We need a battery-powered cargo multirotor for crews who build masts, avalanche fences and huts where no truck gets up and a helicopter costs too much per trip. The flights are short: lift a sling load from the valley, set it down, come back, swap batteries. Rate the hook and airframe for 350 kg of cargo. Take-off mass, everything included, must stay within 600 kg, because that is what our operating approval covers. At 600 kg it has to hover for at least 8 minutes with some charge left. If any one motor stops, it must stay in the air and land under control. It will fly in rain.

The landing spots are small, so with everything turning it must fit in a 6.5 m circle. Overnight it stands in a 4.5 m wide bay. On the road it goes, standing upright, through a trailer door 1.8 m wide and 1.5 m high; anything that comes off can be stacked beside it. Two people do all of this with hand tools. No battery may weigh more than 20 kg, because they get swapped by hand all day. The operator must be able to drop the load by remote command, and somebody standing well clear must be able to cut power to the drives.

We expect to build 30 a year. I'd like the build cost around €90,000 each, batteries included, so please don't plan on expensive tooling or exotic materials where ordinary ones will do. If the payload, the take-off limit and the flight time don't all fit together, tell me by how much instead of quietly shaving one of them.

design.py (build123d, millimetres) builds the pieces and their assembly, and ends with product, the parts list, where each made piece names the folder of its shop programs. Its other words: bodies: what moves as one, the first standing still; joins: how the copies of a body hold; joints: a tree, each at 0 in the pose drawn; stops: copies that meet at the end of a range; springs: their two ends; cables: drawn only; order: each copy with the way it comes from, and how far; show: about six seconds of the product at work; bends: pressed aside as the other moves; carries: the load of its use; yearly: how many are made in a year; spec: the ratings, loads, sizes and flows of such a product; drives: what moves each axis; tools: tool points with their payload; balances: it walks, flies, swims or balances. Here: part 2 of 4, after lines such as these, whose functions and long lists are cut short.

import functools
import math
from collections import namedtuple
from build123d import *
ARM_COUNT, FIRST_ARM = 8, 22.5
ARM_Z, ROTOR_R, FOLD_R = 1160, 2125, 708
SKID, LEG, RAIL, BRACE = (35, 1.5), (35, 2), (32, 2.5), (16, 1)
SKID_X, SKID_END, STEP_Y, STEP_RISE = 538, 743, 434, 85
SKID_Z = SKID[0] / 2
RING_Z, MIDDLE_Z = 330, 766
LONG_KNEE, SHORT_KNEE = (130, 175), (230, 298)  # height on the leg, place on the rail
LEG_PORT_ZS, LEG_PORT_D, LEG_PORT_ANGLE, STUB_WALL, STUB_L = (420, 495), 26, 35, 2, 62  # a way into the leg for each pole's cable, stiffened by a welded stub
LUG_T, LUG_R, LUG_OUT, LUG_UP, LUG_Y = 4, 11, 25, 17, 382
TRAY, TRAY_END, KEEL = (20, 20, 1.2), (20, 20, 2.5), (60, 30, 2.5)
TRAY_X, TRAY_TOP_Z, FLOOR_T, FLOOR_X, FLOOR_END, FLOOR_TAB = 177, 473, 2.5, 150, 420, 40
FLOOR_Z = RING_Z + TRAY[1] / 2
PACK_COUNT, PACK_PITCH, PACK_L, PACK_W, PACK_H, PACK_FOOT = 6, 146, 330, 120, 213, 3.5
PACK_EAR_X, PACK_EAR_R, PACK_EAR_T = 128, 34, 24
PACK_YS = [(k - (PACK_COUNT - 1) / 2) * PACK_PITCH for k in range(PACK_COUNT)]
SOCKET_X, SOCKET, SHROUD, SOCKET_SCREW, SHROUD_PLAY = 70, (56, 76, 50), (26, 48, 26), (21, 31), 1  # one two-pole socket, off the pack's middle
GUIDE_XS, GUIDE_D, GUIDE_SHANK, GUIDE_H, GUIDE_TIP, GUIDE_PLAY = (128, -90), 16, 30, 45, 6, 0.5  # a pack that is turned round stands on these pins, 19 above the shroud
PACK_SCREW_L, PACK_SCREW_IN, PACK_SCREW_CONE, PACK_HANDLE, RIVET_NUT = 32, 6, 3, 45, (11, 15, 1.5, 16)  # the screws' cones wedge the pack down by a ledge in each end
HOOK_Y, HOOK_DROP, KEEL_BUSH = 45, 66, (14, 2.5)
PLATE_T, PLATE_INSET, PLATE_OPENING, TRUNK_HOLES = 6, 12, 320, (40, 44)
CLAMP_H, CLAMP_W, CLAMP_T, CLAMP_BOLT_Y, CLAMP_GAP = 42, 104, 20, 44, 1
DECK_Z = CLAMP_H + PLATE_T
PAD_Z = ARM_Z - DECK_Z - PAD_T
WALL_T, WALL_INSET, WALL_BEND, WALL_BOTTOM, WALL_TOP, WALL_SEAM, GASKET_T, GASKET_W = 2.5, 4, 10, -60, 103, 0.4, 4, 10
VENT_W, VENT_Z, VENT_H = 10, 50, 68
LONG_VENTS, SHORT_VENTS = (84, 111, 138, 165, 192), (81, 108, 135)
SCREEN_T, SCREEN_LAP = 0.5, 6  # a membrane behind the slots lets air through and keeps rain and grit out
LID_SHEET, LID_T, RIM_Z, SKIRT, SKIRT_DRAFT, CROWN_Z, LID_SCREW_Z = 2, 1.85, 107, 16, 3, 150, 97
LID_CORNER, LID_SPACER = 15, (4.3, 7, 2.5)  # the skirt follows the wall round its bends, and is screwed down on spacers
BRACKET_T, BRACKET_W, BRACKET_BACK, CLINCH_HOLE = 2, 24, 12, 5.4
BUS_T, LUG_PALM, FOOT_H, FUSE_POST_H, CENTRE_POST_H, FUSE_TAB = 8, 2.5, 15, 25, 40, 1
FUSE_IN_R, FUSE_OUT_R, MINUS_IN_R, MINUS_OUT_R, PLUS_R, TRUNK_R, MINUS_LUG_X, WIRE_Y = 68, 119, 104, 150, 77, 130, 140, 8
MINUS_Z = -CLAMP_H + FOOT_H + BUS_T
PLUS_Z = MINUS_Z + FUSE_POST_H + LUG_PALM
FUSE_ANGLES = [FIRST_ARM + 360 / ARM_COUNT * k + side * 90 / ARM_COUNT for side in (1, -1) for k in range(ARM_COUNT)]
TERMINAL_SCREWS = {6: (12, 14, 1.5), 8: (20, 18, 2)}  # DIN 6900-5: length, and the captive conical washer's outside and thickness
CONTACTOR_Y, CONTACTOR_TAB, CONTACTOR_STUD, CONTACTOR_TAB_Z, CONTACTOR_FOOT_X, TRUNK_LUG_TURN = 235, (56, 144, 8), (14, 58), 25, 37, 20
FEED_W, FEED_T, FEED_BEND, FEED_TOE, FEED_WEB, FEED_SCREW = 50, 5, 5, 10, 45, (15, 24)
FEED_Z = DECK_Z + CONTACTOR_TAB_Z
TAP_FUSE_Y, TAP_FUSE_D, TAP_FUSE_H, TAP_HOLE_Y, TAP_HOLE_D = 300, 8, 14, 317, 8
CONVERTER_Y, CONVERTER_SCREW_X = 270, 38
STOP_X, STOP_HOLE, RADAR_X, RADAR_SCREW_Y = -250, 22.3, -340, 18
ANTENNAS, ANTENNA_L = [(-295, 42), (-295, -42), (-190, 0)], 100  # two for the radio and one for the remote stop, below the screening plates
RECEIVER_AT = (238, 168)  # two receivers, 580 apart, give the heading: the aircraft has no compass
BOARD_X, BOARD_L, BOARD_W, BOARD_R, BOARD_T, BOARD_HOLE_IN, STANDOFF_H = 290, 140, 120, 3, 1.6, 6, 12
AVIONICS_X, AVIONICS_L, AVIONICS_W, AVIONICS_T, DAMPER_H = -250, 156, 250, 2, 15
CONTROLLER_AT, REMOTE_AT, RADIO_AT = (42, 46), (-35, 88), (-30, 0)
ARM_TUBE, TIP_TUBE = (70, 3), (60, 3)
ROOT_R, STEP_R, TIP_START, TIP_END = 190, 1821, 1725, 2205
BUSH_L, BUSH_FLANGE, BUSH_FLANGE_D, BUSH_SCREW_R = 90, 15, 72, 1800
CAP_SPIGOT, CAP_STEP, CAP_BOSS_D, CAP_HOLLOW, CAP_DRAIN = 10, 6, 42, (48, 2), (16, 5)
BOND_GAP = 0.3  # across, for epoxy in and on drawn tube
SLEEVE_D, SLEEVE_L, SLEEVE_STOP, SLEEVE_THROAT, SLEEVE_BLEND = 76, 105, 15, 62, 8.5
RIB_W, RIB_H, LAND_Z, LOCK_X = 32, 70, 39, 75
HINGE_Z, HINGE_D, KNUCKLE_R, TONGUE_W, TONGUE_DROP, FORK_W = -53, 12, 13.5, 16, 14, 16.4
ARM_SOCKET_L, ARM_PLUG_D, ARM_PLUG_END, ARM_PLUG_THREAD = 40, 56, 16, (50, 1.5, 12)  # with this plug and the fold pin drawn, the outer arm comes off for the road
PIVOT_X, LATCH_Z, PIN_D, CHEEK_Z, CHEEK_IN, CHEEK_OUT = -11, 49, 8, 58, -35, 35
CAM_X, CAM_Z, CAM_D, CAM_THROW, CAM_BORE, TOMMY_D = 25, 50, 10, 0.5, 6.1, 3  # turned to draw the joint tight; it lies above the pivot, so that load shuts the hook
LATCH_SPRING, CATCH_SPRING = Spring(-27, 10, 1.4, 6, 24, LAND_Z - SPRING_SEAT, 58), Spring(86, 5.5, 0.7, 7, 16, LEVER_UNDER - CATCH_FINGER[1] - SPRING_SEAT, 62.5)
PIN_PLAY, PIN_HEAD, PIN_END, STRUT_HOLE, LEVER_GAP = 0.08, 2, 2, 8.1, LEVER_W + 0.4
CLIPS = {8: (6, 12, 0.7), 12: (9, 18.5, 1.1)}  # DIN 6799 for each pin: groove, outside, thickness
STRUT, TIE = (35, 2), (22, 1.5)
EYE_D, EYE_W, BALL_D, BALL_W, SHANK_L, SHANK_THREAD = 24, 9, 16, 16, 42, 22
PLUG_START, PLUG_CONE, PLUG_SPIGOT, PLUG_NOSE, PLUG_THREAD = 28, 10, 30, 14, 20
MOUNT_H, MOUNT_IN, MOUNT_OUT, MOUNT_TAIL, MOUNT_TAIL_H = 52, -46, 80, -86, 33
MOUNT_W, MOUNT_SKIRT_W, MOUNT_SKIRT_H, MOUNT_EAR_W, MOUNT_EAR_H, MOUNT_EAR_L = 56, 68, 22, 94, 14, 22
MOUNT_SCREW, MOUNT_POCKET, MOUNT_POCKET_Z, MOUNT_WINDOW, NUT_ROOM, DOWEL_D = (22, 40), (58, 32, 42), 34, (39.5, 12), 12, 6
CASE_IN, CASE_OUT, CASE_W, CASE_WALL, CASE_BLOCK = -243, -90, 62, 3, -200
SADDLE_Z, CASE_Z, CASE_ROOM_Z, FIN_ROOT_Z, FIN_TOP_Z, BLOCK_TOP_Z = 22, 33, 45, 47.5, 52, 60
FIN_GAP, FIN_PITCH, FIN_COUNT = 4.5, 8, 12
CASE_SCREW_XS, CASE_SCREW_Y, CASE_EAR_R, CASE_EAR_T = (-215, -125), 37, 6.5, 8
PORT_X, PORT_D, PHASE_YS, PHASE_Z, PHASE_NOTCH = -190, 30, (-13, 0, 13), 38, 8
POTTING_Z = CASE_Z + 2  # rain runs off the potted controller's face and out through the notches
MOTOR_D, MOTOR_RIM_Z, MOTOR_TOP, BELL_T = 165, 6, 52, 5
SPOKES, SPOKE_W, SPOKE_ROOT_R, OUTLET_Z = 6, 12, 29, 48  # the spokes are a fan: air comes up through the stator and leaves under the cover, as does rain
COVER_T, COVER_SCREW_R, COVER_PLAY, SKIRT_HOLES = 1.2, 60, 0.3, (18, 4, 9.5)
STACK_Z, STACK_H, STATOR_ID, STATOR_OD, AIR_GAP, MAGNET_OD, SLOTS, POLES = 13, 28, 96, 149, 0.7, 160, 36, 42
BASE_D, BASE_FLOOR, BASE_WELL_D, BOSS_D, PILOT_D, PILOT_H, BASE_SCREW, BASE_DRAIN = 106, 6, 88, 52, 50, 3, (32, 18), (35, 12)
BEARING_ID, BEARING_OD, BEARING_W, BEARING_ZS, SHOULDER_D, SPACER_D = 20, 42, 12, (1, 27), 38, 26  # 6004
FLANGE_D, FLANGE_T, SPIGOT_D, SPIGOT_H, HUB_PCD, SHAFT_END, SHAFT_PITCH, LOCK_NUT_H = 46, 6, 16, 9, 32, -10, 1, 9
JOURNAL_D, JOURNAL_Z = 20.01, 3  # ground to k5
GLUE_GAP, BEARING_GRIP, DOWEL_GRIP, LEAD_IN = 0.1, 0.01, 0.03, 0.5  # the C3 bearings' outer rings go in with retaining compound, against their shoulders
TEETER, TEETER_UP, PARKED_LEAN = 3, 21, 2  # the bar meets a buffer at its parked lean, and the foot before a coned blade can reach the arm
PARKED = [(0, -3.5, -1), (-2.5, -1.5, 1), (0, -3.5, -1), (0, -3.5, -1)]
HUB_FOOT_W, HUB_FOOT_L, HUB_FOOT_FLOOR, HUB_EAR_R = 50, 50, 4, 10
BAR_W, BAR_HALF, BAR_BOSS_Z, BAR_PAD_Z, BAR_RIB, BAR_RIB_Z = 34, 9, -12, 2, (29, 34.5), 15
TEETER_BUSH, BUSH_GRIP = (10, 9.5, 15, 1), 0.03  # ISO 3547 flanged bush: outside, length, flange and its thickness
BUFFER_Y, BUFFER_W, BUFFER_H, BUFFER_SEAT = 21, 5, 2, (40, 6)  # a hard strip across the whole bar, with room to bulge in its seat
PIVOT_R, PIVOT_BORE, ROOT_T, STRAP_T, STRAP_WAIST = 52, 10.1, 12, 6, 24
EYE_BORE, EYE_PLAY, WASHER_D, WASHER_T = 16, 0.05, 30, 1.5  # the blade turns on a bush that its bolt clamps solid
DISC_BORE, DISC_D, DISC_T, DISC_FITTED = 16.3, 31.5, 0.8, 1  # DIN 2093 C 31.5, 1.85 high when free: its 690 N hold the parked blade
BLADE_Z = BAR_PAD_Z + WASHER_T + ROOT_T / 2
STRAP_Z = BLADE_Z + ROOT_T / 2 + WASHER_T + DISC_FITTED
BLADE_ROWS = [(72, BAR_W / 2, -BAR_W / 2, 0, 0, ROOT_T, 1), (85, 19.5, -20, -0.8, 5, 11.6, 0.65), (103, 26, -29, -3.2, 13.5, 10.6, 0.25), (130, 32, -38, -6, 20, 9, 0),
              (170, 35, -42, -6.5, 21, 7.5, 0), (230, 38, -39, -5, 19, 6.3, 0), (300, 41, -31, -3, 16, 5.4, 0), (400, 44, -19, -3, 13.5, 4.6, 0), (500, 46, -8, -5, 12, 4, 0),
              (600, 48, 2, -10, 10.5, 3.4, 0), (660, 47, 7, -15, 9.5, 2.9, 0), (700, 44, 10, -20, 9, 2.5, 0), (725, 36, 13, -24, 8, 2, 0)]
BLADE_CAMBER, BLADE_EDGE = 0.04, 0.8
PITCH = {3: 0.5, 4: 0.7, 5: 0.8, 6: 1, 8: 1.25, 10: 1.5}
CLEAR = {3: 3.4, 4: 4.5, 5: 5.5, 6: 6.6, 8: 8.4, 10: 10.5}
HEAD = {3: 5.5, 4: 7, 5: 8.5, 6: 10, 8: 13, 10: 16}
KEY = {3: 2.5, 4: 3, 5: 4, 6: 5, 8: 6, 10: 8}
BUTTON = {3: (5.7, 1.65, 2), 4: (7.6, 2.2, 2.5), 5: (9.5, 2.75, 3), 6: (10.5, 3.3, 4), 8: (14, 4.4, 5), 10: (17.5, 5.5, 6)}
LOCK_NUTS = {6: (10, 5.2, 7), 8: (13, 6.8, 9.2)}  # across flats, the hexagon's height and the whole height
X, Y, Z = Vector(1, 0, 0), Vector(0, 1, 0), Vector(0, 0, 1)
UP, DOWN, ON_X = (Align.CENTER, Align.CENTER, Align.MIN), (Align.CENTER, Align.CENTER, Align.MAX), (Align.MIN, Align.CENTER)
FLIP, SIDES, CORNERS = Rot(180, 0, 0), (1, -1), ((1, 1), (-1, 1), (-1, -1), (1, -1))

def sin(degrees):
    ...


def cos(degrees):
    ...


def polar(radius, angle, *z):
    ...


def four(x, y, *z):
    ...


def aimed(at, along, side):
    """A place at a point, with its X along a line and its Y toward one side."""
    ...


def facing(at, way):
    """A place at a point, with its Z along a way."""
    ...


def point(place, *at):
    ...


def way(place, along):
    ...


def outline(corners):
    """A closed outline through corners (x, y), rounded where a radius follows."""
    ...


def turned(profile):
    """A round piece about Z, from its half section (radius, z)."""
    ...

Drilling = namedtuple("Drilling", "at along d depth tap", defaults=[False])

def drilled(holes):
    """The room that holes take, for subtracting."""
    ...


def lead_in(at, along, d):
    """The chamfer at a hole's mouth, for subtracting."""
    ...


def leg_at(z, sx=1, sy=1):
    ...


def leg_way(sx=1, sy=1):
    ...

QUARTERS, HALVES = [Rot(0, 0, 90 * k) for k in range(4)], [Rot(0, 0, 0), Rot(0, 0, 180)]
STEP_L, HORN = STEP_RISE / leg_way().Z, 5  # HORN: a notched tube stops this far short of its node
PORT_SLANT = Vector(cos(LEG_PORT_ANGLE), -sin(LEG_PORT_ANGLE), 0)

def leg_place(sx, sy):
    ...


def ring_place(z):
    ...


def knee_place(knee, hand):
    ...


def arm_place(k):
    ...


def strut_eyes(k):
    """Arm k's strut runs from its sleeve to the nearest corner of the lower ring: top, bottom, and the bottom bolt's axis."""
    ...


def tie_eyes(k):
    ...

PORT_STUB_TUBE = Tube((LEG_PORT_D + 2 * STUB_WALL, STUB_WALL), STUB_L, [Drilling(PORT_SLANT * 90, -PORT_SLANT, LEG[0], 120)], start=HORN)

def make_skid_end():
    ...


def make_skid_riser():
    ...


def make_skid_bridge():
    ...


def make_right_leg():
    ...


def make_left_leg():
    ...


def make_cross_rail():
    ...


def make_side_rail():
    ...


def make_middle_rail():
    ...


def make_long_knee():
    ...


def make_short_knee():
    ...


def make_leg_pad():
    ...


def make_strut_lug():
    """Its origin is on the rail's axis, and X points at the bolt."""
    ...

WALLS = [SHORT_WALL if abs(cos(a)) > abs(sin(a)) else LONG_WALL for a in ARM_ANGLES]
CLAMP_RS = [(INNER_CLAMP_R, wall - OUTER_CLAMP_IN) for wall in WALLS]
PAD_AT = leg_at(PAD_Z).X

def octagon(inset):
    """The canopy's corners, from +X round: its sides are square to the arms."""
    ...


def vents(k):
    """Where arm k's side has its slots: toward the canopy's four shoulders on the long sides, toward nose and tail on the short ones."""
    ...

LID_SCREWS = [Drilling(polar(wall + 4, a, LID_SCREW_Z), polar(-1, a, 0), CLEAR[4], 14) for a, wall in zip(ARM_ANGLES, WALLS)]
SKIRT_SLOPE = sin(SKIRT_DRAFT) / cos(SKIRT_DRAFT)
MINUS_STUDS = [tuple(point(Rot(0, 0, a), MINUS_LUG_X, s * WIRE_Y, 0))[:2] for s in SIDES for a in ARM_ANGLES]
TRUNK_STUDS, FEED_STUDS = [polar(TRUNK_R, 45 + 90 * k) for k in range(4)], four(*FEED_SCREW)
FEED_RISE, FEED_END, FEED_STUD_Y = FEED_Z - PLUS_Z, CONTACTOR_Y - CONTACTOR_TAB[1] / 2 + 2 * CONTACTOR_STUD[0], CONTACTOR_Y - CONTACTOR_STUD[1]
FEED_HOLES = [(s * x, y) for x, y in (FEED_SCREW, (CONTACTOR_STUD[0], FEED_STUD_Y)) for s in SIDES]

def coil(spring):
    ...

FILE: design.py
def make_latch_spring():
    return coil(LATCH_SPRING)


def make_catch_spring():
    return coil(CATCH_SPRING)


def pin_profile(d, grip):
    """A headed pin from z = 0 under its head, with a DIN 6799 groove beyond the grip."""
    r, (groove, _, clip) = (d - PIN_PLAY) / 2, CLIPS[d]
    start = grip + 0.1
    end = start + clip + 0.05
    return [(0, -PIN_HEAD), (d / 2 + 2, -PIN_HEAD), (d / 2 + 2, 0), (r, 0), (r, start), (groove / 2, start), (groove / 2, end), (r, end),
            (r, end + PIN_END - 0.5), (r - 0.5, end + PIN_END), (0, end + PIN_END)]


def make_fold_pin():
    return turned(pin_profile(HINGE_D, RIB_W))


def make_latch_pin():
    return turned(pin_profile(PIN_D, RIB_W))


def make_teeter_pin():
    return turned(pin_profile(PIN_D, HUB_FOOT_W))


def plug_hollow(section):
    return section[0] - 2 * section[1] - 6


def plug_profile(section):
    """A rod's end plug from z = 0 at its nose: M8 through, then counterbored."""
    outside, spigot, end = section[0] / 2, section[0] / 2 - section[1] - BOND_GAP / 2, PLUG_CONE + PLUG_SPIGOT
    return [(4, 0), (PLUG_NOSE / 2, 0), (outside, PLUG_CONE - 2), (outside, PLUG_CONE), (spigot, PLUG_CONE), (spigot, end - 1), (spigot - 1, end),
            (plug_hollow(section) / 2, end), (plug_hollow(section) / 2, PLUG_THREAD), (4, PLUG_THREAD)]


def make_strut_plug():
    return turned(plug_profile(STRUT))


def make_tie_plug():
    return turned(plug_profile(TIE))


# ================================================================ Pod
BUSH_HOLES = [Drilling((s * ARM_TUBE[0] / 2, 0, BUSH_SCREW_R - STEP_R), -X * s, CLEAR[3], 10) for s in SIDES]
BUSH_BORE, BUSH_BODY = TIP_TUBE[0] + BOND_GAP, ARM_TUBE[0] - 2 * ARM_TUBE[1] - BOND_GAP
CAP_D, CAP_HOLES = TIP_TUBE[0] - 2 * TIP_TUBE[1] - BOND_GAP, [Drilling((CAP_DRAIN[0], 0, 2 * CAP_STEP), -Z, CAP_DRAIN[1], 2 * CAP_STEP + 2)]


def make_tip_bush():
    with BuildPart() as bush:
        add(turned([(BUSH_BORE / 2, -BUSH_L), (BUSH_BODY / 2 - 0.5, -BUSH_L), (BUSH_BODY / 2, 0.5 - BUSH_L), (BUSH_BODY / 2, 0), (BUSH_FLANGE_D / 2, 0),
                    (BUSH_FLANGE_D / 2, BUSH_FLANGE - 2), (BUSH_FLANGE_D / 2 - 2, BUSH_FLANGE), (BUSH_BORE / 2 + 1, BUSH_FLANGE), (BUSH_BORE / 2, BUSH_FLANGE - 1)]))
        add(drilled(BUSH_HOLES), mode=Mode.SUBTRACT)
    return bush.part


def make_tip_cap():
    """Its hole drains the lowered arm."""
    r = TIP_TUBE[0] / 2
    with BuildPart() as cap:
        add(turned([(0, CAP_HOLLOW[1]), (CAP_HOLLOW[0] / 2, CAP_HOLLOW[1]), (CAP_HOLLOW[0] / 2, -CAP_SPIGOT), (CAP_D / 2 - 1, -CAP_SPIGOT), (CAP_D / 2, 1 - CAP_SPIGOT), (CAP_D / 2, 0), (r, 0),
                    (r, CAP_STEP - 1), (r - 1, CAP_STEP), (CAP_BOSS_D / 2, CAP_STEP), (CAP_BOSS_D / 2, 2 * CAP_STEP - 2), (CAP_BOSS_D / 2 - 2, 2 * CAP_STEP), (0, 2 * CAP_STEP)]))
        add(drilled(CAP_HOLES), mode=Mode.SUBTRACT)
    return cap.part


BASE_THREAD, BASE_DRILL = 13, 17
MOUNT_WINDOWS = [Drilling((MOUNT_POCKET[0], MOUNT_W / 2, MOUNT_WINDOW[0]), -Y, MOUNT_WINDOW[1], MOUNT_W + 5)]  # they drain the pocket


def make_motor_mount():
    """One half: two of them pinch the tip tube back to back, each with two screws through its +Y ears."""
    low, screws = CLAMP_GAP / 2, four(*MOUNT_SCREW)
    with BuildPart() as mount:
        with BuildSketch(Plane.XY.offset(low)) as ears:
            with Locations((MOUNT_TAIL, 0)):
                Rectangle(MOUNT_OUT - MOUNT_TAIL, MOUNT_SKIRT_W, align=ON_X)
            with Locations([(s * MOUNT_SCREW[0], 0) for s in SIDES]):
                Rectangle(MOUNT_EAR_L, MOUNT_EAR_W)
            fillet(ears.vertices().filter_by_position(Axis.X, MOUNT_IN, -MOUNT_IN), 5.5)
        extrude(amount=MOUNT_EAR_H - low)
        for start, width, top in ((MOUNT_TAIL, MOUNT_SKIRT_W, MOUNT_SKIRT_H), (MOUNT_TAIL, MOUNT_W, MOUNT_TAIL_H), (MOUNT_IN, MOUNT_W, MOUNT_H)):
            with Locations((start, 0, low)):
                Box(MOUNT_OUT - start, width, top - low, align=(*ON_X, Align.MIN))
        with BuildSketch(Plane.XY.offset(MOUNT_POCKET_Z)):
            with Locations((MOUNT_POCKET[0], 0)):
                RectangleRounded(*MOUNT_POCKET[1:], 6)
        extrude(amount=MOUNT_H, mode=Mode.SUBTRACT)
        holes = [Drilling((MOUNT_TAIL, 0, 0), X, TIP_TUBE[0], MOUNT_OUT - MOUNT_TAIL), Drilling((0, 0, MOUNT_H), -Z, PILOT_D, NUT_ROOM), Drilling((0, 0, MOUNT_H), -Z, DOWEL_D - DOWEL_GRIP, MOUNT_H)]
        holes += [Drilling((x, y, MOUNT_EAR_H), -Z, CLEAR[6] if y > 0 else 6, MOUNT_EAR_H) for x, y in screws]
        holes += [Drilling(at, -Z, d, depth) for at in four(*BASE_SCREW, MOUNT_H) for d, depth in ((6, BASE_THREAD), (6 - PITCH[6], BASE_DRILL))]
        for hole in [*drilled(holes + MOUNT_WINDOWS), lead_in((0, 0, MOUNT_H), -Z, PILOT_D)]:
            add(hole, mode=Mode.SUBTRACT)
    return mount.part


CASE_SCREWS = [(x, s * CASE_SCREW_Y) for x in CASE_SCREW_XS for s in SIDES]
FIN_XS = [CASE_BLOCK + FIN_PITCH * (k + 1) for k in range(FIN_COUNT)]


def case_plan(ears):
    with BuildSketch(mode=Mode.PRIVATE) as plan:
        with Locations((CASE_IN, 0)):
            RectangleRounded(CASE_OUT - CASE_IN, CASE_W, 8, align=ON_X)
        if ears:
            with Locations([(x, 0) for x in CASE_SCREW_XS]):
                SlotCenterToCenter(2 * CASE_SCREW_Y, 2 * CASE_EAR_R, rotation=90)
            fillet([v for v in plan.vertices() if abs(abs(v.Y) - CASE_W / 2) < 0.01 and CASE_IN + 10 < v.X < CASE_OUT - 10], 5.5)
    return plan.sketch


def make_controller_saddle():
    with BuildPart() as saddle:
        with BuildSketch(Plane.XY.offset(SADDLE_Z)):
            add(case_plan(ears=True))
            with Locations(CASE_SCREWS):
                Circle(CLEAR[5] / 2, mode=Mode.SUBTRACT)
            with Locations((PORT_X, 0)):
                Circle(PORT_D / 2, mode=Mode.SUBTRACT)
        extrude(amount=CASE_Z - SADDLE_Z)
        add(drilled([Drilling((CASE_IN, 0, 0), X, TIP_TUBE[0], CASE_OUT - CASE_IN)]), mode=Mode.SUBTRACT)
    return saddle.part


def make_controller_housing():
    """A finned heat sink, open toward the saddle, with a taller end for the capacitors."""
    with BuildPart() as case:
        with BuildSketch(Plane.XY.offset(CASE_Z)):
            add(case_plan(ears=True))
        extrude(amount=CASE_EAR_T)
        with BuildSketch(Plane.XY.offset(CASE_Z)):
            add(case_plan(ears=False))
        extrude(amount=BLOCK_TOP_Z - CASE_Z)
        with Locations((CASE_BLOCK, 0, FIN_TOP_Z)):
            Box(CASE_OUT - CASE_IN, 2 * CASE_W, BLOCK_TOP_Z, align=(*ON_X, Align.MIN), mode=Mode.SUBTRACT)
        with Locations([(x, 0, FIN_ROOT_Z) for x in FIN_XS]):
            Box(FIN_GAP, 2 * CASE_W, BLOCK_TOP_Z, align=UP, mode=Mode.SUBTRACT)
        for end, top in ((CASE_OUT, CASE_ROOM_Z), (CASE_BLOCK, BLOCK_TOP_Z - CASE_WALL)):
            with BuildSketch(Plane.XY.offset(CASE_Z)):
                with Locations((CASE_IN + CASE_WALL, 0)):
                    RectangleRounded(end - CASE_IN - 2 * CASE_WALL, CASE_W - 2 * CASE_WALL, 5.5, align=ON_X)
            extrude(amount=top - CASE_Z, mode=Mode.SUBTRACT)
        with Locations([(CASE_OUT, y, CASE_Z) for y in PHASE_YS]):
            Box(4 * CASE_WALL, PHASE_NOTCH, PHASE_NOTCH, align=UP, mode=Mode.SUBTRACT)
        add(drilled([Drilling((x, y, CASE_Z), Z, CLEAR[5] if y > 0 else 5, CASE_EAR_T) for x, y in CASE_SCREWS]), mode=Mode.SUBTRACT)
    return case.part


# ================================================================ Motor
STACK_TOP, BELL_UNDER, BOSS_TOP = STACK_Z + STACK_H, MOTOR_TOP - BELL_T, BEARING_ZS[1] + BEARING_W
HUB_SCREWS = [polar(HUB_PCD / 2, 45 + 90 * k) for k in range(4)]
BASE_DRAINS = [(0, s * BASE_DRAIN[0]) for s in SIDES]
PILOT_PLAY, LEDGE_R = 0.04, MAGNET_OD / 2 - 3
COVER_SCREWS = [polar(COVER_SCREW_R, 120 * k) for k in range(3)]
BELL_HOLES = [Drilling(polar(MOTOR_D / 2, a, SKIRT_HOLES[2]), polar(-1, a, 0), SKIRT_HOLES[1], 5) for a in (360 * (k + 0.5) / SKIRT_HOLES[0] for k in range(SKIRT_HOLES[0]))]


def make_motor_base():
    seat, race, pilot, lower = (STATOR_ID - GLUE_GAP) / 2, (BEARING_OD - BEARING_GRIP) / 2, (PILOT_D - PILOT_PLAY) / 2, BEARING_ZS[0] + BEARING_W
    with BuildPart() as base:
        add(turned([(race + 0.5, -PILOT_H), (pilot - 0.5, -PILOT_H), (pilot, 0.5 - PILOT_H), (pilot, 0), (BASE_D / 2, 0), (BASE_D / 2, STACK_Z), (seat, STACK_Z),
                    (seat, STACK_TOP - 1), (seat - 1, STACK_TOP), (BASE_WELL_D / 2, STACK_TOP), (BASE_WELL_D / 2, BASE_FLOOR), (BOSS_D / 2, BASE_FLOOR), (BOSS_D / 2, BOSS_TOP),
                    (race + 0.5, BOSS_TOP), (race, BOSS_TOP - 0.5), (race, BEARING_ZS[1]), (SHOULDER_D / 2, BEARING_ZS[1]), (SHOULDER_D / 2, lower), (race, lower), (race, 0.5 - PILOT_H)]))
        with Locations(four(*BASE_SCREW)):
            Hole(CLEAR[6] / 2)
        with Locations(BASE_DRAINS):
            Hole(BASE_DRAIN[1] / 2)
    return base.part


def between_spokes(outer):
    """The bell's windows, out to a radius."""
    with BuildSketch(mode=Mode.PRIVATE) as windows:
        Circle(outer)
        Circle(SPOKE_ROOT_R, mode=Mode.SUBTRACT)
        with PolarLocations(0, SPOKES):
            Rectangle(MOTOR_D, SPOKE_W, align=ON_X, mode=Mode.SUBTRACT)
        fillet([v for v in windows.vertices() if math.hypot(v.X, v.Y) < MOTOR_D / 2], 5.5)
    return windows.sketch


def make_motor_bell():
    """A key reaches the base's screws through its windows, so that the motor goes on and off whole."""
    rim, seat = MOTOR_D / 2, (MAGNET_OD + GLUE_GAP) / 2
    with BuildPart() as bell:
        add(turned([(SPIGOT_D / 2, BELL_UNDER), (LEDGE_R, BELL_UNDER), (LEDGE_R, STACK_TOP), (seat, STACK_TOP), (seat, MOTOR_RIM_Z + 0.7), (seat + 0.7, MOTOR_RIM_Z),
                    (rim, MOTOR_RIM_Z), (rim, MOTOR_TOP - 1.5), (rim - 1.5, MOTOR_TOP), (SPIGOT_D / 2, MOTOR_TOP)]))
        for outer, floor in ((LEDGE_R - 1, BELL_UNDER), (MOTOR_D, OUTLET_Z)):
            with BuildSketch(Plane.XY.offset(floor)):
                add(between_spokes(outer))
            extrude(amount=BELL_T, mode=Mode.SUBTRACT)
        for d, places in ((CLEAR[6], HUB_SCREWS), (3, COVER_SCREWS)):
            with Locations(places):
                Hole(d / 2)
        add(drilled(BELL_HOLES), mode=Mode.SUBTRACT)
    return bell.part


def make_motor_cover():
    with BuildPart() as cover:
        with BuildSketch():
            Circle(MOTOR_D / 2)
            Rectangle(HUB_FOOT_W + 2 * COVER_PLAY, HUB_FOOT_L + 2 * COVER_PLAY, mode=Mode.SUBTRACT)
            with Locations(COVER_SCREWS):
                Circle(CLEAR[3] / 2, mode=Mode.SUBTRACT)
        extrude(amount=COVER_T)
    return cover.part


def make_motor_shaft():
    """Its end is threaded M20 x 1 for a KMK 4 self-locking nut."""
    r, spigot, under, top = BEARING_ID / 2, (SPIGOT_D - PILOT_PLAY) / 2, BELL_UNDER - FLANGE_T, BELL_UNDER + SPIGOT_H
    with BuildPart() as shaft:
        add(turned([(0, SHAFT_END), (r - 0.8, SHAFT_END), (r, SHAFT_END + 0.8), (r, JOURNAL_Z), (JOURNAL_D / 2, JOURNAL_Z), (JOURNAL_D / 2, BOSS_TOP),
                    (SPACER_D / 2 - 0.5, BOSS_TOP), (SPACER_D / 2 - 0.5, under), (FLANGE_D / 2, under),
                    (FLANGE_D / 2, BELL_UNDER), (spigot, BELL_UNDER), (spigot, top - 0.5), (spigot - 0.5, top), (0, top)]))
        add(drilled([Drilling((*p, under), Z, 6, FLANGE_T) for p in HUB_SCREWS]), mode=Mode.SUBTRACT)
    return shaft.part


SPACER_L, SPACER_BORE = BEARING_ZS[1] - BEARING_ZS[0] - BEARING_W, BEARING_ID + 0.5


def make_bearing_spacer():
    return turned([(SPACER_BORE / 2, 0), (SPACER_D / 2, 0), (SPACER_D / 2, SPACER_L), (SPACER_BORE / 2, SPACER_L)])


# ================================================================ Rotor hub and blades
def under_bar(reach, lean):
    """The height of the leaning bar's underside above the bell."""
    return TEETER_UP - (BAR_HALF + reach * sin(lean)) / cos(lean)


HUB_GAP, HUB_FOOT_H = BAR_W + 2 * TEETER_BUSH[3] + 0.2, under_bar(HUB_FOOT_L / 2, TEETER)
BUFFERS, BUFFER_Z = [(0, s * BUFFER_Y) for s in SIDES], under_bar(BUFFER_Y + BUFFER_W / 2, PARKED_LEAN) - BUFFER_H
SET_SCREW_X = (HUB_FOOT_W + HUB_GAP) / 4


def make_hub_foot():
    """It stands on the bell. Two buffers in its top face cushion the teeter, and a set screw in one ear keeps the pin from turning."""
    with BuildPart() as foot:
        with BuildSketch(Plane.YZ):
            add(outline([(-HUB_FOOT_L / 2, 0), (HUB_FOOT_L / 2, 0), (HUB_FOOT_L / 2, HUB_FOOT_H), (HUB_EAR_R, HUB_FOOT_H, 4.5), (HUB_EAR_R, TEETER_UP),
                         (-HUB_EAR_R, TEETER_UP), (-HUB_EAR_R, HUB_FOOT_H, 4.5), (-HUB_FOOT_L / 2, HUB_FOOT_H)]))
            with Locations((0, TEETER_UP)):
                Circle(HUB_EAR_R)
                Circle(PIN_D / 2, mode=Mode.SUBTRACT)
        extrude(amount=HUB_FOOT_W / 2, both=True)
        with Locations((0, 0, HUB_FOOT_H)):
            Box(HUB_GAP, HUB_FOOT_L, 2 * TEETER_UP, align=UP, mode=Mode.SUBTRACT)
        Hole(SPIGOT_D / 2)
        with Locations([(*p, HUB_FOOT_H) for p in HUB_SCREWS]):
            CounterBoreHole(CLEAR[6] / 2, 11 / 2, HUB_FOOT_H - HUB_FOOT_FLOOR)
        with BuildSketch(Plane.XY.offset(BUFFER_Z)):
            with Locations(BUFFERS):
                SlotOverall(*BUFFER_SEAT)
        extrude(amount=BUFFER_H, mode=Mode.SUBTRACT)
        add(drilled([Drilling((SET_SCREW_X, 0, TEETER_UP), Z, 3, HUB_EAR_R)]), mode=Mode.SUBTRACT)
        add([lead_in((0, 0, 0), Z, SPIGOT_D), lead_in((HUB_FOOT_W / 2, 0, TEETER_UP), -X, PIN_D)], mode=Mode.SUBTRACT)
    return foot.part


PIVOTS = [(0, s * PIVOT_R) for s in SIDES]


def make_hub_bar():
    """It rocks on the teeter pin, in two lined bushes; its two ribs stop the folded blades."""
    near, far = BAR_RIB
    with BuildPart() as bar:
        with BuildSketch(Plane.XY.offset(BAR_BOSS_Z)):
            SlotCenterToCenter(2 * PIVOT_R, BAR_W, rotation=90)
            with Locations(PIVOTS):
                Circle(10 / 2, mode=Mode.SUBTRACT)
        extrude(amount=BAR_PAD_Z - BAR_BOSS_Z)
        with Locations((0, 0, BAR_PAD_Z)):
            Box(BAR_W, 2 * far, BAR_RIB_Z - BAR_PAD_Z, align=UP)
        with Locations((0, 0, BAR_HALF)):
            Box(BAR_W, 2 * near, BAR_RIB_Z, align=UP, mode=Mode.SUBTRACT)
        with Locations((0, 0, -BAR_HALF)):
            Box(BAR_W, 2 * far, BAR_RIB_Z, align=DOWN, mode=Mode.SUBTRACT)
        Cylinder(TEETER_BUSH[0] / 2, BAR_W, rotation=(0, 90, 0), mode=Mode.SUBTRACT)
        add([lead_in((s * BAR_W / 2, 0, 0), -X * s, TEETER_BUSH[0]) for s in SIDES], mode=Mode.SUBTRACT)
    return bar.part


def make_hub_strap():
    with BuildPart() as strap:
        with BuildSketch() as plan:
            Rectangle(STRAP_WAIST, 2 * PIVOT_R)
            with Locations(PIVOTS):
                Circle(BAR_W / 2)
            fillet([v for v in plan.vertices() if abs(abs(v.X) - STRAP_WAIST / 2) < 0.01], 10)
            with Locations(PIVOTS):
                Circle(PIVOT_BORE / 2, mode=Mode.SUBTRACT)
        extrude(amount=STRAP_T)
    return strap.part


BLADE_BUSH_L = STRAP_Z - BAR_PAD_Z


def make_blade_bush():
    return turned([(PIVOT_BORE / 2, 0), ((EYE_BORE - EYE_PLAY) / 2, 0), ((EYE_BORE - EYE_PLAY) / 2, BLADE_BUSH_L), (PIVOT_BORE / 2, BLADE_BUSH_L)])


def aerofoil(r, lead, trail, height, pitch, thick, square):
    """One section of the blade: a cambered NACA form with a land at each edge."""
    chord, back, face = lead - trail, [], []
    camber = BLADE_CAMBER * chord * min(pitch / 9, 1)
    for k in range(9):
        s = (k / 8) ** 1.6
        form = 5 * (0.2969 * s**0.5 - 0.126 * s - 0.3516 * s**2 + 0.2843 * s**3 - 0.1036 * s**4)
        half = BLADE_EDGE / 2 + (thick - BLADE_EDGE) * (square / 2 + (1 - square) * form)
        mean = Vector(r - PIVOT_R, lead - s * chord, height + (0.5 - s) * chord * sin(pitch) / cos(pitch) + camber * (4 * s * (1 - s) - 0.5))
        back.append(mean + Z * half)
        face.insert(0, mean - Z * half)
    curve = lambda points: Edge.make_spline(points, parameters=list(range(len(points))))
    return Wire([curve(back), Edge.make_line(back[-1], face[0]), curve(face), Edge.make_line(face[-1], back[0])])


@functools.cache
def make_upper_blade():
    """A bought blade of cored carbon fibre, with a steel-lined eye. It turns anticlockwise seen from above."""
    with BuildPart() as blade:
        with BuildSketch():
            Circle(BAR_W / 2)
            Rectangle(BLADE_ROWS[0][0] - PIVOT_R, BAR_W, align=ON_X)
            Circle(EYE_BORE / 2, mode=Mode.SUBTRACT)
        extrude(amount=ROOT_T / 2, both=True)
        add(Solid.make_loft([aerofoil(*row) for row in BLADE_ROWS]))
    return blade.part


def make_lower_blade():
    """The other hand, so that the two rotors of a pod turn against each other and the aircraft holds its heading."""
    with BuildPart() as blade:
        add(mirror(make_upper_blade(), about=Plane.XZ, mode=Mode.PRIVATE))
    return blade.part


# ================================================================ Standard parts
def screw(head, d, length, key, top):
    with BuildPart() as piece:
        add(turned([(0, -length), (d / 2 - 0.5, -length), (d / 2, 0.5 - length), (d / 2, 0), *head, (0, top)]))
        with BuildSketch(Plane.XY.offset(top)):
            RegularPolygon(key / 2, 6, major_radius=False)
        extrude(amount=-0.55 * top, mode=Mode.SUBTRACT)
    return piece.part


@functools.cache
def cap_screw(d, length):
    r = HEAD[d] / 2
    return screw([(r, 0), (r, 0.9 * d), (0.9 * r, d)], d, length, KEY[d], d)


@functools.cache
def button_screw(d, length):
    across_head, high, key = BUTTON[d]
    r = across_head / 2
    return screw([(r, 0), (r, 0.15 * high), (0.85 * r, 0.55 * high), (0.62 * key, high)], d, length, key, high)


def ring(inside, outside, high, start=0):
    return turned([(inside / 2, start), (outside / 2, start), (outside / 2, start + high), (inside / 2, start + high)])


def hexagon(across_flats, high, bore, depth, stud=0):
    """A nut, or a pillar with a tapped top and a stud under it."""
    with BuildPart() as piece:
        with BuildSketch():
            RegularPolygon(across_flats / 2, 6, major_radius=False)
        extrude(amount=high)
        if stud:
            Cylinder(bore / 2, stud, align=DOWN)
        add(drilled([Drilling((0, 0, high), -Z, bore, depth)]), mode=Mode.SUBTRACT)
    return piece.part


def make_lock_nut(d):
    across_flats, flats, high = LOCK_NUTS[d]
    with BuildPart() as nut:
        add(hexagon(across_flats, flats, d, flats))
        add(turned([(d / 2, flats), (0.47 * across_flats, flats), (0.4 * across_flats, high), (d / 2, high)]))
    return nut.part


def flanged(d, hole, outside, shank, high):
    """A bush, grommet, clinch nut or rivet nut; its origin is under its flange."""
    return turned([(d / 2, -shank), (hole / 2, -shank), (hole / 2, 0), (outside / 2, 0), (outside / 2, high), (d / 2, high)])


def make_rivet_nut():
    body, flange, thick, length = RIVET_NUT
    return flanged(8, body, flange, length, thick)


def make_terminal_screw(d):
    """Its origin is under its captive conical washer."""
    length, washer, thick = TERMINAL_SCREWS[d]
    r = HEAD[d] / 2
    return screw([(washer / 2, 0), (washer / 2, thick), (r, thick), (r, thick + 0.9 * d), (0.9 * r, thick + d)], d, length - thick, KEY[d], thick + d)


def make_set_screw():
    """ISO 4026, M3 x 6; its origin is on its top."""
    with BuildPart() as grub:
        add(turned([(0, -6), (1.15, -6), (1.5, -5.65), (1.5, 0), (0, 0)]))
        with BuildSketch():
            RegularPolygon(1.5 / 2, 6, major_radius=False)
        extrude(amount=-2.3, mode=Mode.SUBTRACT)
    return grub.part


def make_clip(pin):
    groove, outside, thick = CLIPS[pin]
    with BuildPart() as clip:
        with BuildSketch():
            Circle(outside / 2)
            Circle(groove / 2, mode=Mode.SUBTRACT)
            Rectangle(outside, 0.85 * groove, align=ON_X, mode=Mode.SUBTRACT)
        extrude(amount=thick)
    return clip.part


def make_dowel(d, length):
    r, end = d / 2, d / 10
    return turned([(0, 0), (r - end, 0), (r, end), (r, length - end), (r - end, length), (0, length)])


def make_teeter_bush():
    outside, length, flange, thick = TEETER_BUSH
    return flanged(PIN_D, outside + BUSH_GRIP, flange, length - thick, thick)


INNER_RING_D, SEAL_D, SEAL_SUNK = 27, 35.6, 0.3


def make_outer_ring():
    """With its balls and seals."""
    bore, seal, outside = INNER_RING_D / 2 + 0.05, SEAL_D / 2, BEARING_OD / 2
    half = [(bore, SEAL_SUNK), (seal, SEAL_SUNK), (seal, 0), (outside, 0)]
    return turned(half + [(r, BEARING_W - z) for r, z in half[::-1]])


def make_disc_spring():
    cone = DISC_FITTED - DISC_T
    return turned([(DISC_BORE / 2, 0), (DISC_D / 2, cone), (DISC_D / 2, DISC_FITTED), (DISC_BORE / 2, DISC_T)])


def make_shaft_nut():
    with BuildPart() as nut:
        add(turned([(BEARING_ID / 2, 0), (16, 0), (16, LOCK_NUT_H - 1.7), (13, LOCK_NUT_H), (BEARING_ID / 2, LOCK_NUT_H)]))
        with PolarLocations(16, 4):
            Box(4, 4, 2 * LOCK_NUT_H, mode=Mode.SUBTRACT)
    return nut.part


def make_rod_end(seat):
    """The housing; its shank lies along X."""
    with BuildPart() as end:
        Cylinder(EYE_D / 2, EYE_W)
        add(drilled([Drilling((0, 0, 0), X, 8, SHANK_L)]))
        Sphere(seat / 2, mode=Mode.SUBTRACT)
    return end.part


def make_rod_ball():
    with BuildPart() as ball:
        Sphere(BALL_D / 2 - 0.02)
        Cylinder(5.2, BALL_W)
        Hole(8 / 2)
    return ball.part


def make_tie_end():
    with BuildPart() as end:
        Cylinder(EYE_D / 2, EYE_W)
        add(drilled([Drilling((0, 0, 0), X, 8, SHANK_L)]))
        Cylinder(5.2, BALL_W)
        Hole(8 / 2)
    return end.part


def make_pack_screw():
    """A clamping lever with a cone point, which is its origin; the handle lies along X."""
    hub = PACK_SCREW_L + 14
    with BuildPart() as lever:
        add(turned([(0, 0), (4 - PACK_SCREW_CONE, 0), (4, PACK_SCREW_CONE), (4, PACK_SCREW_L), (7, PACK_SCREW_L), (8, hub, 2), (0, hub)]))
        with BuildSketch(Plane.XZ):
            add(outline([(0, hub - 9), (PACK_HANDLE, hub - 2, 2), (PACK_HANDLE, hub + 3, 2), (0, hub - 1)]))
        extrude(amount=5, both=True)
    return lever.part

def make_port_grommet():
    """It lines a port stub, and is trimmed to the leg's bore."""
    with BuildPart() as grommet:
        with BuildSketch(Plane.YZ):
            Circle(LEG_PORT_D / 2)
            Circle(LEG_PORT_D / 2 - 1, mode=Mode.SUBTRACT)
        extrude(amount=STUB_L + 4)
        add(drilled([hole._replace(d=LEG[0] - 2 * LEG[1]) for hole in PORT_STUB_TUBE.holes]), mode=Mode.SUBTRACT)
    return grommet.part


def make_vent_screen(slots):
    with BuildPart() as screen:
        Box(SCREEN_T, slots[-1] - slots[0] + VENT_W + 2 * SCREEN_LAP, VENT_H + 2 * SCREEN_LAP, align=(Align.MAX, Align.CENTER, Align.CENTER))
    return screen.part


def make_skid_plug():
    r, bore = SKID[0] / 2, SKID[0] / 2 - SKID[1] + 0.02
    ribs = [corner for z in (-2, -6, -10) for corner in ((bore - 1, z), (bore, z), (bore, z - 1.5), (bore - 1, z - 3))]
    return turned([(0, -4), (r - 5, -4), (r - 4, 2), (r - 0.5, 2), (r, 0), (bore - 1, 0), *ribs, (0, -13)])


def make_gasket():
    with BuildPart() as tape:
        with BuildSketch(Plane.XY.offset(LID_SCREW_Z + GASKET_W / 2)):
            add(outline([(*c, WALL_BEND + WALL_T + GASKET_T) for c in octagon(WALL_INSET - GASKET_T)]))
            add(outline([(*c, WALL_BEND + WALL_T) for c in octagon(WALL_INSET)]), mode=Mode.SUBTRACT)
        extrude(amount=-GASKET_W)
        add(drilled([hole._replace(d=LID_SPACER[1]) for hole in LID_SCREWS]), mode=Mode.SUBTRACT)
    return tape.part


def make_stator():
    """Laminated teeth with a coil round each."""
    coil = (STATOR_ID + STATOR_OD) / 4 + 1
    with BuildPart() as stator:
        with BuildSketch(Plane.XY.offset(STACK_Z)):
            Circle(STATOR_OD / 2)
            Circle(STATOR_ID / 2, mode=Mode.SUBTRACT)
            with PolarLocations(STATOR_OD / 2, SLOTS, 180 / SLOTS):
                Rectangle(6, 2.5, mode=Mode.SUBTRACT)
        extrude(amount=STACK_H)
        with BuildSketch(Plane.XY.offset(STACK_Z - 4.5)):
            with PolarLocations(coil, SLOTS):
                Rectangle(16, 8.5)
        extrude(amount=STACK_H + 9)
    return stator.part


def make_magnet_ring():
    """Magnets bonded inside a steel yoke."""
    bore = STATOR_OD / 2 + AIR_GAP
    with BuildPart() as rotor:
        with BuildSketch(Plane.XY.offset(STACK_Z)):
            Circle(MAGNET_OD / 2)
            Circle(bore, mode=Mode.SUBTRACT)
            with PolarLocations(bore, POLES):
                Rectangle(5, 1.5, mode=Mode.SUBTRACT)
        extrude(amount=STACK_H)
    return rotor.part


SUPPLY_Y, SIGNAL_X = 6, PORT_X + 9


def make_speed_controller():
    """A potted module: transistors against the housing's fins, capacitors in its tall end, phase sockets in its notches."""
    with BuildPart() as module:
        for end, top in ((CASE_OUT, CASE_ROOM_Z), (CASE_BLOCK, BLOCK_TOP_Z - CASE_WALL - BOND_GAP)):
            with BuildSketch(Plane.XY.offset(POTTING_Z)):
                with Locations((CASE_IN + CASE_WALL + BOND_GAP, 0)):
                    RectangleRounded(end - CASE_IN - 2 * (CASE_WALL + BOND_GAP), CASE_W - 2 * (CASE_WALL + BOND_GAP), 5.5, align=ON_X)
            extrude(amount=top - POTTING_Z)
        with Locations([(CASE_OUT - CASE_WALL, y, POTTING_Z) for y in PHASE_YS]):
            Box(2 * CASE_WALL, PHASE_NOTCH - 2 * BOND_GAP, CASE_Z + PHASE_NOTCH - BOND_GAP - POTTING_Z, align=UP)
    return module.part


ARM_SOCKET_X = -SLEEVE_STOP - ARM_SOCKET_L


def make_arm_socket():
    """It is bonded in the inner tube's mouth; its origin is on its face."""
    d, _, depth = ARM_PLUG_THREAD
    return turned([(0, -ARM_SOCKET_L), (BUSH_BODY / 2, -ARM_SOCKET_L), (BUSH_BODY / 2, 0), (d / 2, 0), (d / 2, -depth - 2), (0, -depth - 2)])


def make_arm_plug():
    d, _, depth = ARM_PLUG_THREAD
    return turned([(0, -depth), (d / 2, -depth), (d / 2, 0), (ARM_PLUG_D / 2, 0), (ARM_PLUG_D / 2, SLEEVE_STOP + ARM_PLUG_END, 2), (0, SLEEVE_STOP + ARM_PLUG_END)])


LOCK_Z, CONTACT_D, CONTACT_YS = TRAY_TOP_Z - FLOOR_Z - FLOOR_T, 11, [s * SHROUD[1] / 4 for s in SIDES]


def make_pack():
    top, ledge, deep = PACK_FOOT + PACK_H, LOCK_Z - (4 - PACK_SCREW_CONE) - PACK_SCREW_IN, PACK_SCREW_IN + 4
    with BuildPart() as pack:
        with BuildSketch(Plane.XY.offset(PACK_FOOT)):
            RectangleRounded(PACK_L, PACK_W, 6)
        extrude(amount=PACK_H)
        chamfer(pack.edges().group_by(Axis.Z)[-1], 3)
        with Locations([(s * (FLOOR_X - 20), 0) for s in SIDES]):
            Box(36, PACK_W - 20, PACK_FOOT, align=UP)
        with Locations([(s * PACK_EAR_X, 0, top) for s in SIDES]):
            Cylinder(PACK_EAR_R + 4, PACK_EAR_T, rotation=(0, 90, 0))
        with Locations((0, 0, top)):
            Box(2 * PACK_EAR_X, 70, 6, align=UP)
        with Locations((0, 22, top + 18)):
            Box(2 * PACK_EAR_X, 14, 10)
        add(drilled([Drilling((-PACK_L / 2, -6, top + 17), X, 24, PACK_L), *(Drilling((x, 0, 0), Z, GUIDE_D + 2 * GUIDE_PLAY, GUIDE_H + 2) for x in GUIDE_XS)]), mode=Mode.SUBTRACT)
        with Locations((SOCKET_X, 0)):
            Box(*(size + 2 * SHROUD_PLAY for size in SHROUD[:2]), SHROUD[2] + SHROUD_PLAY, align=UP, mode=Mode.SUBTRACT)
        with Locations([(SOCKET_X, y, 2 * PACK_FOOT) for y in CONTACT_YS]):
            Cylinder(CONTACT_D / 2, SHROUD[2], align=UP)
        with BuildSketch(Plane.XZ):  # the ledges that the screws' cones bear on
            for s in SIDES:
                add(outline([(s * PACK_L / 2, ledge), (s * (PACK_L / 2 - deep), ledge + deep), (s * (PACK_L / 2 - deep), LOCK_Z + 8), (s * PACK_L / 2, LOCK_Z + 8)]))
        extrude(amount=12, both=True, mode=Mode.SUBTRACT)
    return pack.part


def make_pack_socket():
    """It hangs under the floor; its shroud stands through it and floats on the body."""
    with BuildPart() as socket:
        with BuildSketch():
            RectangleRounded(*SOCKET[:2], 5)
        extrude(amount=-SOCKET[2])
        with BuildSketch():
            RectangleRounded(*SHROUD[:2], 3)
        extrude(amount=FLOOR_T + SHROUD[2])
        chamfer(socket.edges().group_by(Axis.Z)[-1], 2)
        contacts = [Drilling((0, y, FLOOR_T), Z, CONTACT_D, SHROUD[2]) for y in CONTACT_YS]
        add(drilled(contacts + [Drilling(at, -Z, 4, 10) for at in four(*SOCKET_SCREW, 0)]), mode=Mode.SUBTRACT)
    return socket.part


def make_cargo_hook():
    with BuildPart() as hook:
        with BuildSketch(Plane.YZ):
            add(outline([(-60, 0), (60, 0), (60, -30, 8), (30, -38), (26, -HOOK_DROP, 14), (-26, -HOOK_DROP, 14), (-30, -38), (-60, -30, 8)]))
            with Locations((0, 22 - HOOK_DROP)):
                SlotOverall(34, 20, mode=Mode.SUBTRACT)
        extrude(amount=16, both=True)
        add(drilled([Drilling((0, s * HOOK_Y, 0), -Z, 8, 20) for s in SIDES]), mode=Mode.SUBTRACT)
    return hook.part


def make_fuse():
    reach = FUSE_OUT_R - FUSE_IN_R
    with BuildPart() as fuse:
        with Locations((reach / 2, 0)):
            Box(reach + 16, 16, FUSE_TAB, align=UP)
            Box(26, 19, 11)
        with Locations((0, 0), (reach, 0)):
            Hole(CLEAR[6] / 2)
    return fuse.part


def make_lug(size):
    width, palm, stud, barrel, start, end = size
    with BuildPart() as lug:
        with BuildSketch():
            Circle(width / 2)
            Rectangle(start + 4, width, align=ON_X)
            Circle(CLEAR[stud] / 2, mode=Mode.SUBTRACT)
        extrude(amount=palm)
        add(drilled([Drilling((start, 0, barrel / 2 + 0.2), X, barrel, end - start)]))
    return lug.part


def make_centre_insulator():
    return turned([(5, 0), (20, 0), (20, CENTRE_POST_H), (5, CENTRE_POST_H), (5, CENTRE_POST_H - 15), (0, CENTRE_POST_H - 15), (0, 15), (5, 15)])


def unit(length, width, high, feet=(), d=0, foot=3, socket=None):
    """A cased unit with rounded corners, a foot for each screw, and a keyed socket in the side that looks along a way."""
    with BuildPart() as case:
        with BuildSketch():
            RectangleRounded(length, width, 5)
        extrude(amount=high)
        chamfer(case.edges().group_by(Axis.Z)[-1], 1.5)
        if feet:
            with BuildSketch():
                SlotCenterPoint((0, 0), feet[0], 2.8 * d)
                with Locations(feet):
                    Circle(CLEAR[d] / 2, mode=Mode.SUBTRACT)
            extrude(amount=foot)
        if socket:
            with BuildSketch(Plane((socket.X * length / 2, socket.Y * width / 2, SOCKET_Z), x_dir=Z.cross(socket), z_dir=socket)):
                Trapezoid(30, 7, 75)
            extrude(amount=-1.5, mode=Mode.SUBTRACT)
    return case.part


CONTACTOR, CONVERTER, FLIGHT_CONTROLLER, RADIO, RADAR, REMOTE = (60, 70, 55), (64, 44, 20), (64, 48, 18), (70, 50, 22), (50, 50, 12), (60, 44, 18)
RECEIVER_D, RECEIVER_H, STOP_H, SOCKET_Z = 56, 16, 45, 9
CONTACTOR_TAPS = [(8, at) for at in four(*CONTACTOR_STUD)] + [(4, (0, TAP_FUSE_Y - CONTACTOR_Y))]


def make_contactor():
    """The packs' tab looks along +Y."""
    with BuildPart() as contactor:
        add(unit(*CONTACTOR, [(s * CONTACTOR_FOOT_X, 0) for s in SIDES], 5, 5))
        with Locations((0, 0, CONTACTOR_TAB_Z)):
            Box(*CONTACTOR_TAB, align=DOWN)
        for d, place in CONTACTOR_TAPS:
            with Locations(place):
                Hole(d / 2)
    return contactor.part


def make_tap_fuse():
    return turned([(0, -6), (2, -6), (2, 0), (TAP_FUSE_D / 2, 0), (TAP_FUSE_D / 2, TAP_FUSE_H, 1), (0, TAP_FUSE_H)])


def make_antenna():
    """It hangs from the plate that it is screwed into."""
    return turned([(0, -ANTENNA_L), (4, -ANTENNA_L, 3), (5, -22), (7, -18), (7, 0), (5, 0), (5, PLATE_T), (0, PLATE_T)])


def make_radio():
    with BuildPart() as radio:
        add(unit(*RADIO, socket=X))
        with Locations((0, 0, RADIO[2])):
            Box(36, 36, 8, align=UP)  # its fan
        add(ring(12, 33, 7, RADIO[2] + 1), mode=Mode.SUBTRACT)
    return radio.part


def make_radar():
    with BuildPart() as radar:
        add(unit(*RADAR))
        add(drilled([Drilling((0, s * RADAR_SCREW_Y, 0), Z, 4, 8) for s in SIDES]), mode=Mode.SUBTRACT)
    return radar.part


def make_receiver():
    return turned([(0, 0), (RECEIVER_D / 2, 0), (RECEIVER_D / 2, RECEIVER_H, 7), (0, RECEIVER_H)])


def make_damper():
    return turned([(0, -PLATE_T), (2, -PLATE_T), (2, 0), (7.5, 0), (7.5, DAMPER_H), (2, DAMPER_H), (2, DAMPER_H - 6), (0, DAMPER_H - 6)])


def make_stop_button():
    """For a 22.3 hole to IEC 60947-5-1; the mushroom points down."""
    return turned([(0, -22), (20, -22, 6), (20, -13), (9, -11), (9, -6), (15, -6), (15, 0), (11, 0), (11, 16), (10, 16), (10, STOP_H), (0, STOP_H)])


# ================================================================ Places
def each(frames, *own):
    return [frame * place for frame in frames for place in own]


def at(points, z=0):
    return [Pos(x, y, z) for x, y in points]


def step_top(sx, sy):
    return Vector(sx * SKID_X, sy * STEP_Y, SKID_Z) + leg_way(sx, sy) * STEP_L


def rod_place(start, end, axis):
    return aimed(start, end - start, axis.cross(end - start))


def along_rods(rods, distance):
    """At both ends of each rod, this far from the eye, with Z toward the other end."""
    return [facing(a + (b - a).normalized() * distance, b - a) for top, bottom, *_ in rods for a, b in ((top, bottom), (bottom, top))]


def lug_places(k):
    _, eye, axis = STRUTS[k]
    out = way(QUARTERS[(k + 1) // 2 % 4], (LUG_OUT, 0, LUG_UP))
    return [Location(Plane(eye - out + axis * s * FORK_W / 2, x_dir=out, z_dir=axis * s)) for s in SIDES]


def clip_on(pins, grip):
    return each(pins, Pos(0, 0, grip + 0.12))


ARM_NUMBERS, DRIVE_NUMBERS = range(ARM_COUNT), range(2 * ARM_COUNT)
HUB, ARMS = Pos(0, 0, ARM_Z), [arm_place(k) for k in ARM_NUMBERS]
LOWER_DECK, UPPER_DECK, FLOOR_TOP = HUB * Pos(0, 0, -CLAMP_H), HUB * Pos(0, 0, DECK_Z), FLOOR_Z + FLOOR_T
FOLDS, ALONG, ACROSS = each(ARMS, Pos(FOLD_R, 0, 0)), Rot(0, 90, 0), Rot(0, 0, 90)
PODS = each(ARMS, Pos(ROTOR_R, 0, 0)) + each(ARMS, Pos(ROTOR_R, 0, 0) * FLIP)  # the upper eight, then the lower eight
MOTORS = each(PODS, Pos(0, 0, MOUNT_H))
ROTORS = [motor * Rot(0, 0, PARKED[j % len(PARKED)][j // ARM_COUNT]) for j, motor in enumerate(MOTORS)]
LEANS = [PARKED_LEAN * PARKED[j % len(PARKED)][2] * SIDES[j // ARM_COUNT] for j in DRIVE_NUMBERS]
TEETER_AXES = each(ROTORS, Pos(0, 0, MOTOR_TOP + TEETER_UP))
BARS = [axis * Rot(lean, 0, 0) for axis, lean in zip(TEETER_AXES, LEANS)]
ROOTS = each(BARS, *(Rot(0, 0, 90 * s) * Pos(PIVOT_R, 0, BLADE_Z) for s in SIDES))
BLADES = ROOTS[:2 * ARM_COUNT] + each(ROOTS[2 * ARM_COUNT:], FLIP)
STRUTS, TIES = [strut_eyes(k) for k in ARM_NUMBERS], [tie_eyes(k) for k in ARM_NUMBERS]
STRUT_PINS = [pin for (top, bottom, axis), arm in zip(STRUTS, ARMS) for pin in ((top, bottom, way(arm, Y), RIB_W / 2), (bottom, top, -axis, FORK_W / 2 + LUG_T))]
STRUT_HEADS = [facing(eye + axis * half, axis) for eye, _, axis, half in STRUT_PINS]
FOLD_PINS = each(FOLDS, facing((0, RIB_W / 2, HINGE_Z), -Y))
PIVOT_PINS, CAM_BOLTS = each(FOLDS, facing((PIVOT_X, RIB_W / 2, LATCH_Z), -Y)), each(FOLDS, facing((CAM_X, RIB_W / 2, CAM_Z), Y))
TEETER_PINS = each(TEETER_AXES, facing((HUB_FOOT_W / 2, 0, 0), -X))
CLAMPS = [arm * Pos(r, 0, 0) for arm, rs in zip(ARMS, CLAMP_RS) for r in rs]
BRACKETS = each(CLAMPS[1::2], Pos(0, 0, DECK_Z))
CLAMP_HEADS = [clamp * Pos(0, s * CLAMP_BOLT_Y, DECK_Z + BRACKET_T * (i % 2)) for i, clamp in enumerate(CLAMPS) for s in SIDES]
FUSES = [HUB * Rot(0, 0, a) * Pos(FUSE_IN_R, 0, PLUS_Z) for a in FUSE_ANGLES]
FUSE_POSTS = [HUB * Rot(0, 0, a) * Pos(FUSE_OUT_R, 0, MINUS_Z) for a in FUSE_ANGLES]


def lug_toward(stud, target):
    return Location(Plane(stud, x_dir=(target.X - stud.X, target.Y - stud.Y, 0), z_dir=Z))


MOUTHS = [point(arm, ROOT_R, s * WIRE_Y, 0) for s in SIDES for arm in ARMS]
MINUS_LUGS = [lug_toward(point(HUB, *stud, MINUS_Z), mouth) for stud, mouth in zip(MINUS_STUDS, MOUTHS)]
PLUS_LUGS = [lug_toward(point(post, 0, 0, FUSE_POST_H), mouth) for post, mouth in zip(FUSE_POSTS, MOUTHS)]
CONTACTORS, FEEDS = each(HALVES, UPPER_DECK * Pos(0, CONTACTOR_Y, 0)), each(HALVES, HUB * Pos(0, 0, PLUS_Z))
MINUS_TRUNKS = [lug_toward(point(HUB, *stud, MINUS_Z), leg_at(ARM_Z, *corner)) for stud, corner in zip(TRUNK_STUDS, CORNERS)]
PLUS_TRUNKS = [aimed(point(HUB, x, y + sy * CONTACTOR_Y, FEED_Z), (sx * cos(TRUNK_LUG_TURN), -sy * sin(TRUNK_LUG_TURN), 0), Y * sx) for (x, y), (sx, sy) in zip(four(*CONTACTOR_STUD), CORNERS)]
FEED_HEADS = each(FEEDS, *at(FEED_HOLES[:2], FEED_T), *at(FEED_HOLES[2:], FEED_RISE + FEED_T))
CONVERTERS = [LOWER_DECK * half * Pos(0, CONVERTER_Y, 0) for half in HALVES]
BOARD, AVIONICS = UPPER_DECK * Pos(BOARD_X, 0, STANDOFF_H), UPPER_DECK * Pos(AVIONICS_X, 0, DAMPER_H)
FLIGHT_CONTROLLERS = [AVIONICS * Pos(CONTROLLER_AT[0], s * CONTROLLER_AT[1], AVIONICS_T) for s in SIDES]
RECEIVERS, REMOTE_PLACE = each(HALVES, UPPER_DECK * Pos(*RECEIVER_AT)), AVIONICS * Pos(*REMOTE_AT, AVIONICS_T)
RADIO_PLACE, RADAR_PLACE, STOP_PLACE = AVIONICS * Pos(*RADIO_AT, AVIONICS_T), HUB * Pos(RADAR_X, 0, -DECK_Z) * FLIP, HUB * Pos(STOP_X, 0, -DECK_Z)
HOOK_Z, SKIRT_OUT = FLOOR_Z - KEEL[1], (RIM_Z - LID_SCREW_Z + BUTTON[4][0] / 2) * SKIRT_SLOPE
PORTS = [aimed(leg_at(z, *c), way(leg_place(*c), -PORT_SLANT), leg_way(*c)) for c in CORNERS for z in LEG_PORT_ZS]
PACK_NUTS = [Location(Plane((s * (TRAY_X + TRAY[0] / 2), y, TRAY_TOP_Z), x_dir=-Z, z_dir=X * s)) for s in SIDES for y in PACK_YS]
SCREENS = {slots: [arm * Pos(wall - WALL_INSET - WALL_T, (vents(k)[0] + vents(k)[-1]) / 2, VENT_Z) for k, (arm, wall) in enumerate(zip(ARMS, WALLS)) if len(vents(k)) == len(slots)]
           for slots in (LONG_VENTS, SHORT_VENTS)}


def copies(piece, places):
    return [place * piece for place in places]


if __name__ == "__main__":
    assembly = Compound(children=[
        *copies(make_skid_end(), [aimed((sx * SKID_X, sy * SKID_END, SKID_Z), -Y * sy, leg_way(sx, 0)) for sx, sy in CORNERS]),  # Skid end
        *copies(make_skid_riser(), [aimed((sx * SKID_X, sy * STEP_Y, SKID_Z), leg_way(sx, sy), -Y * sy) for sx, sy in CORNERS]),  # Skid riser
        *copies(make_skid_bridge(), [aimed(step_top(s, 1), -Y, leg_way(s, 0)) for s in SIDES]),  # Skid bridge
        *copies(make_skid_plug(), [facing((sx * SKID_X, sy * SKID_END, SKID_Z), Y * sy) for sx, sy in CORNERS]),  # Skid plug
        *copies(make_right_leg(), each(HALVES, leg_place(1, 1))),  # Right leg
        *copies(make_left_leg(), each(HALVES, leg_place(1, -1))),  # Left leg
        *copies(make_side_rail(), each(QUARTERS[::2], ring_place(RING_Z))),  # Side rail
        *copies(make_cross_rail(), each(QUARTERS[1::2], ring_place(RING_Z))),  # Cross rail
        *copies(make_middle_rail(), each(QUARTERS, ring_place(MIDDLE_Z))),  # Middle rail
        *copies(make_long_knee(), each(QUARTERS[1::2], *(knee_place(LONG_KNEE, s) for s in SIDES))),  # Long knee
        *copies(make_short_knee(), each(QUARTERS, *(knee_place(SHORT_KNEE, s) for s in SIDES))),  # Short knee
        *copies(make_leg_pad(), each(QUARTERS, Pos(PAD_AT, PAD_AT, PAD_Z) * Rot(0, 0, 45))),  # Leg pad
        *copies(make_strut_lug(), [place for k in ARM_NUMBERS for place in lug_places(k)]),  # Strut lug
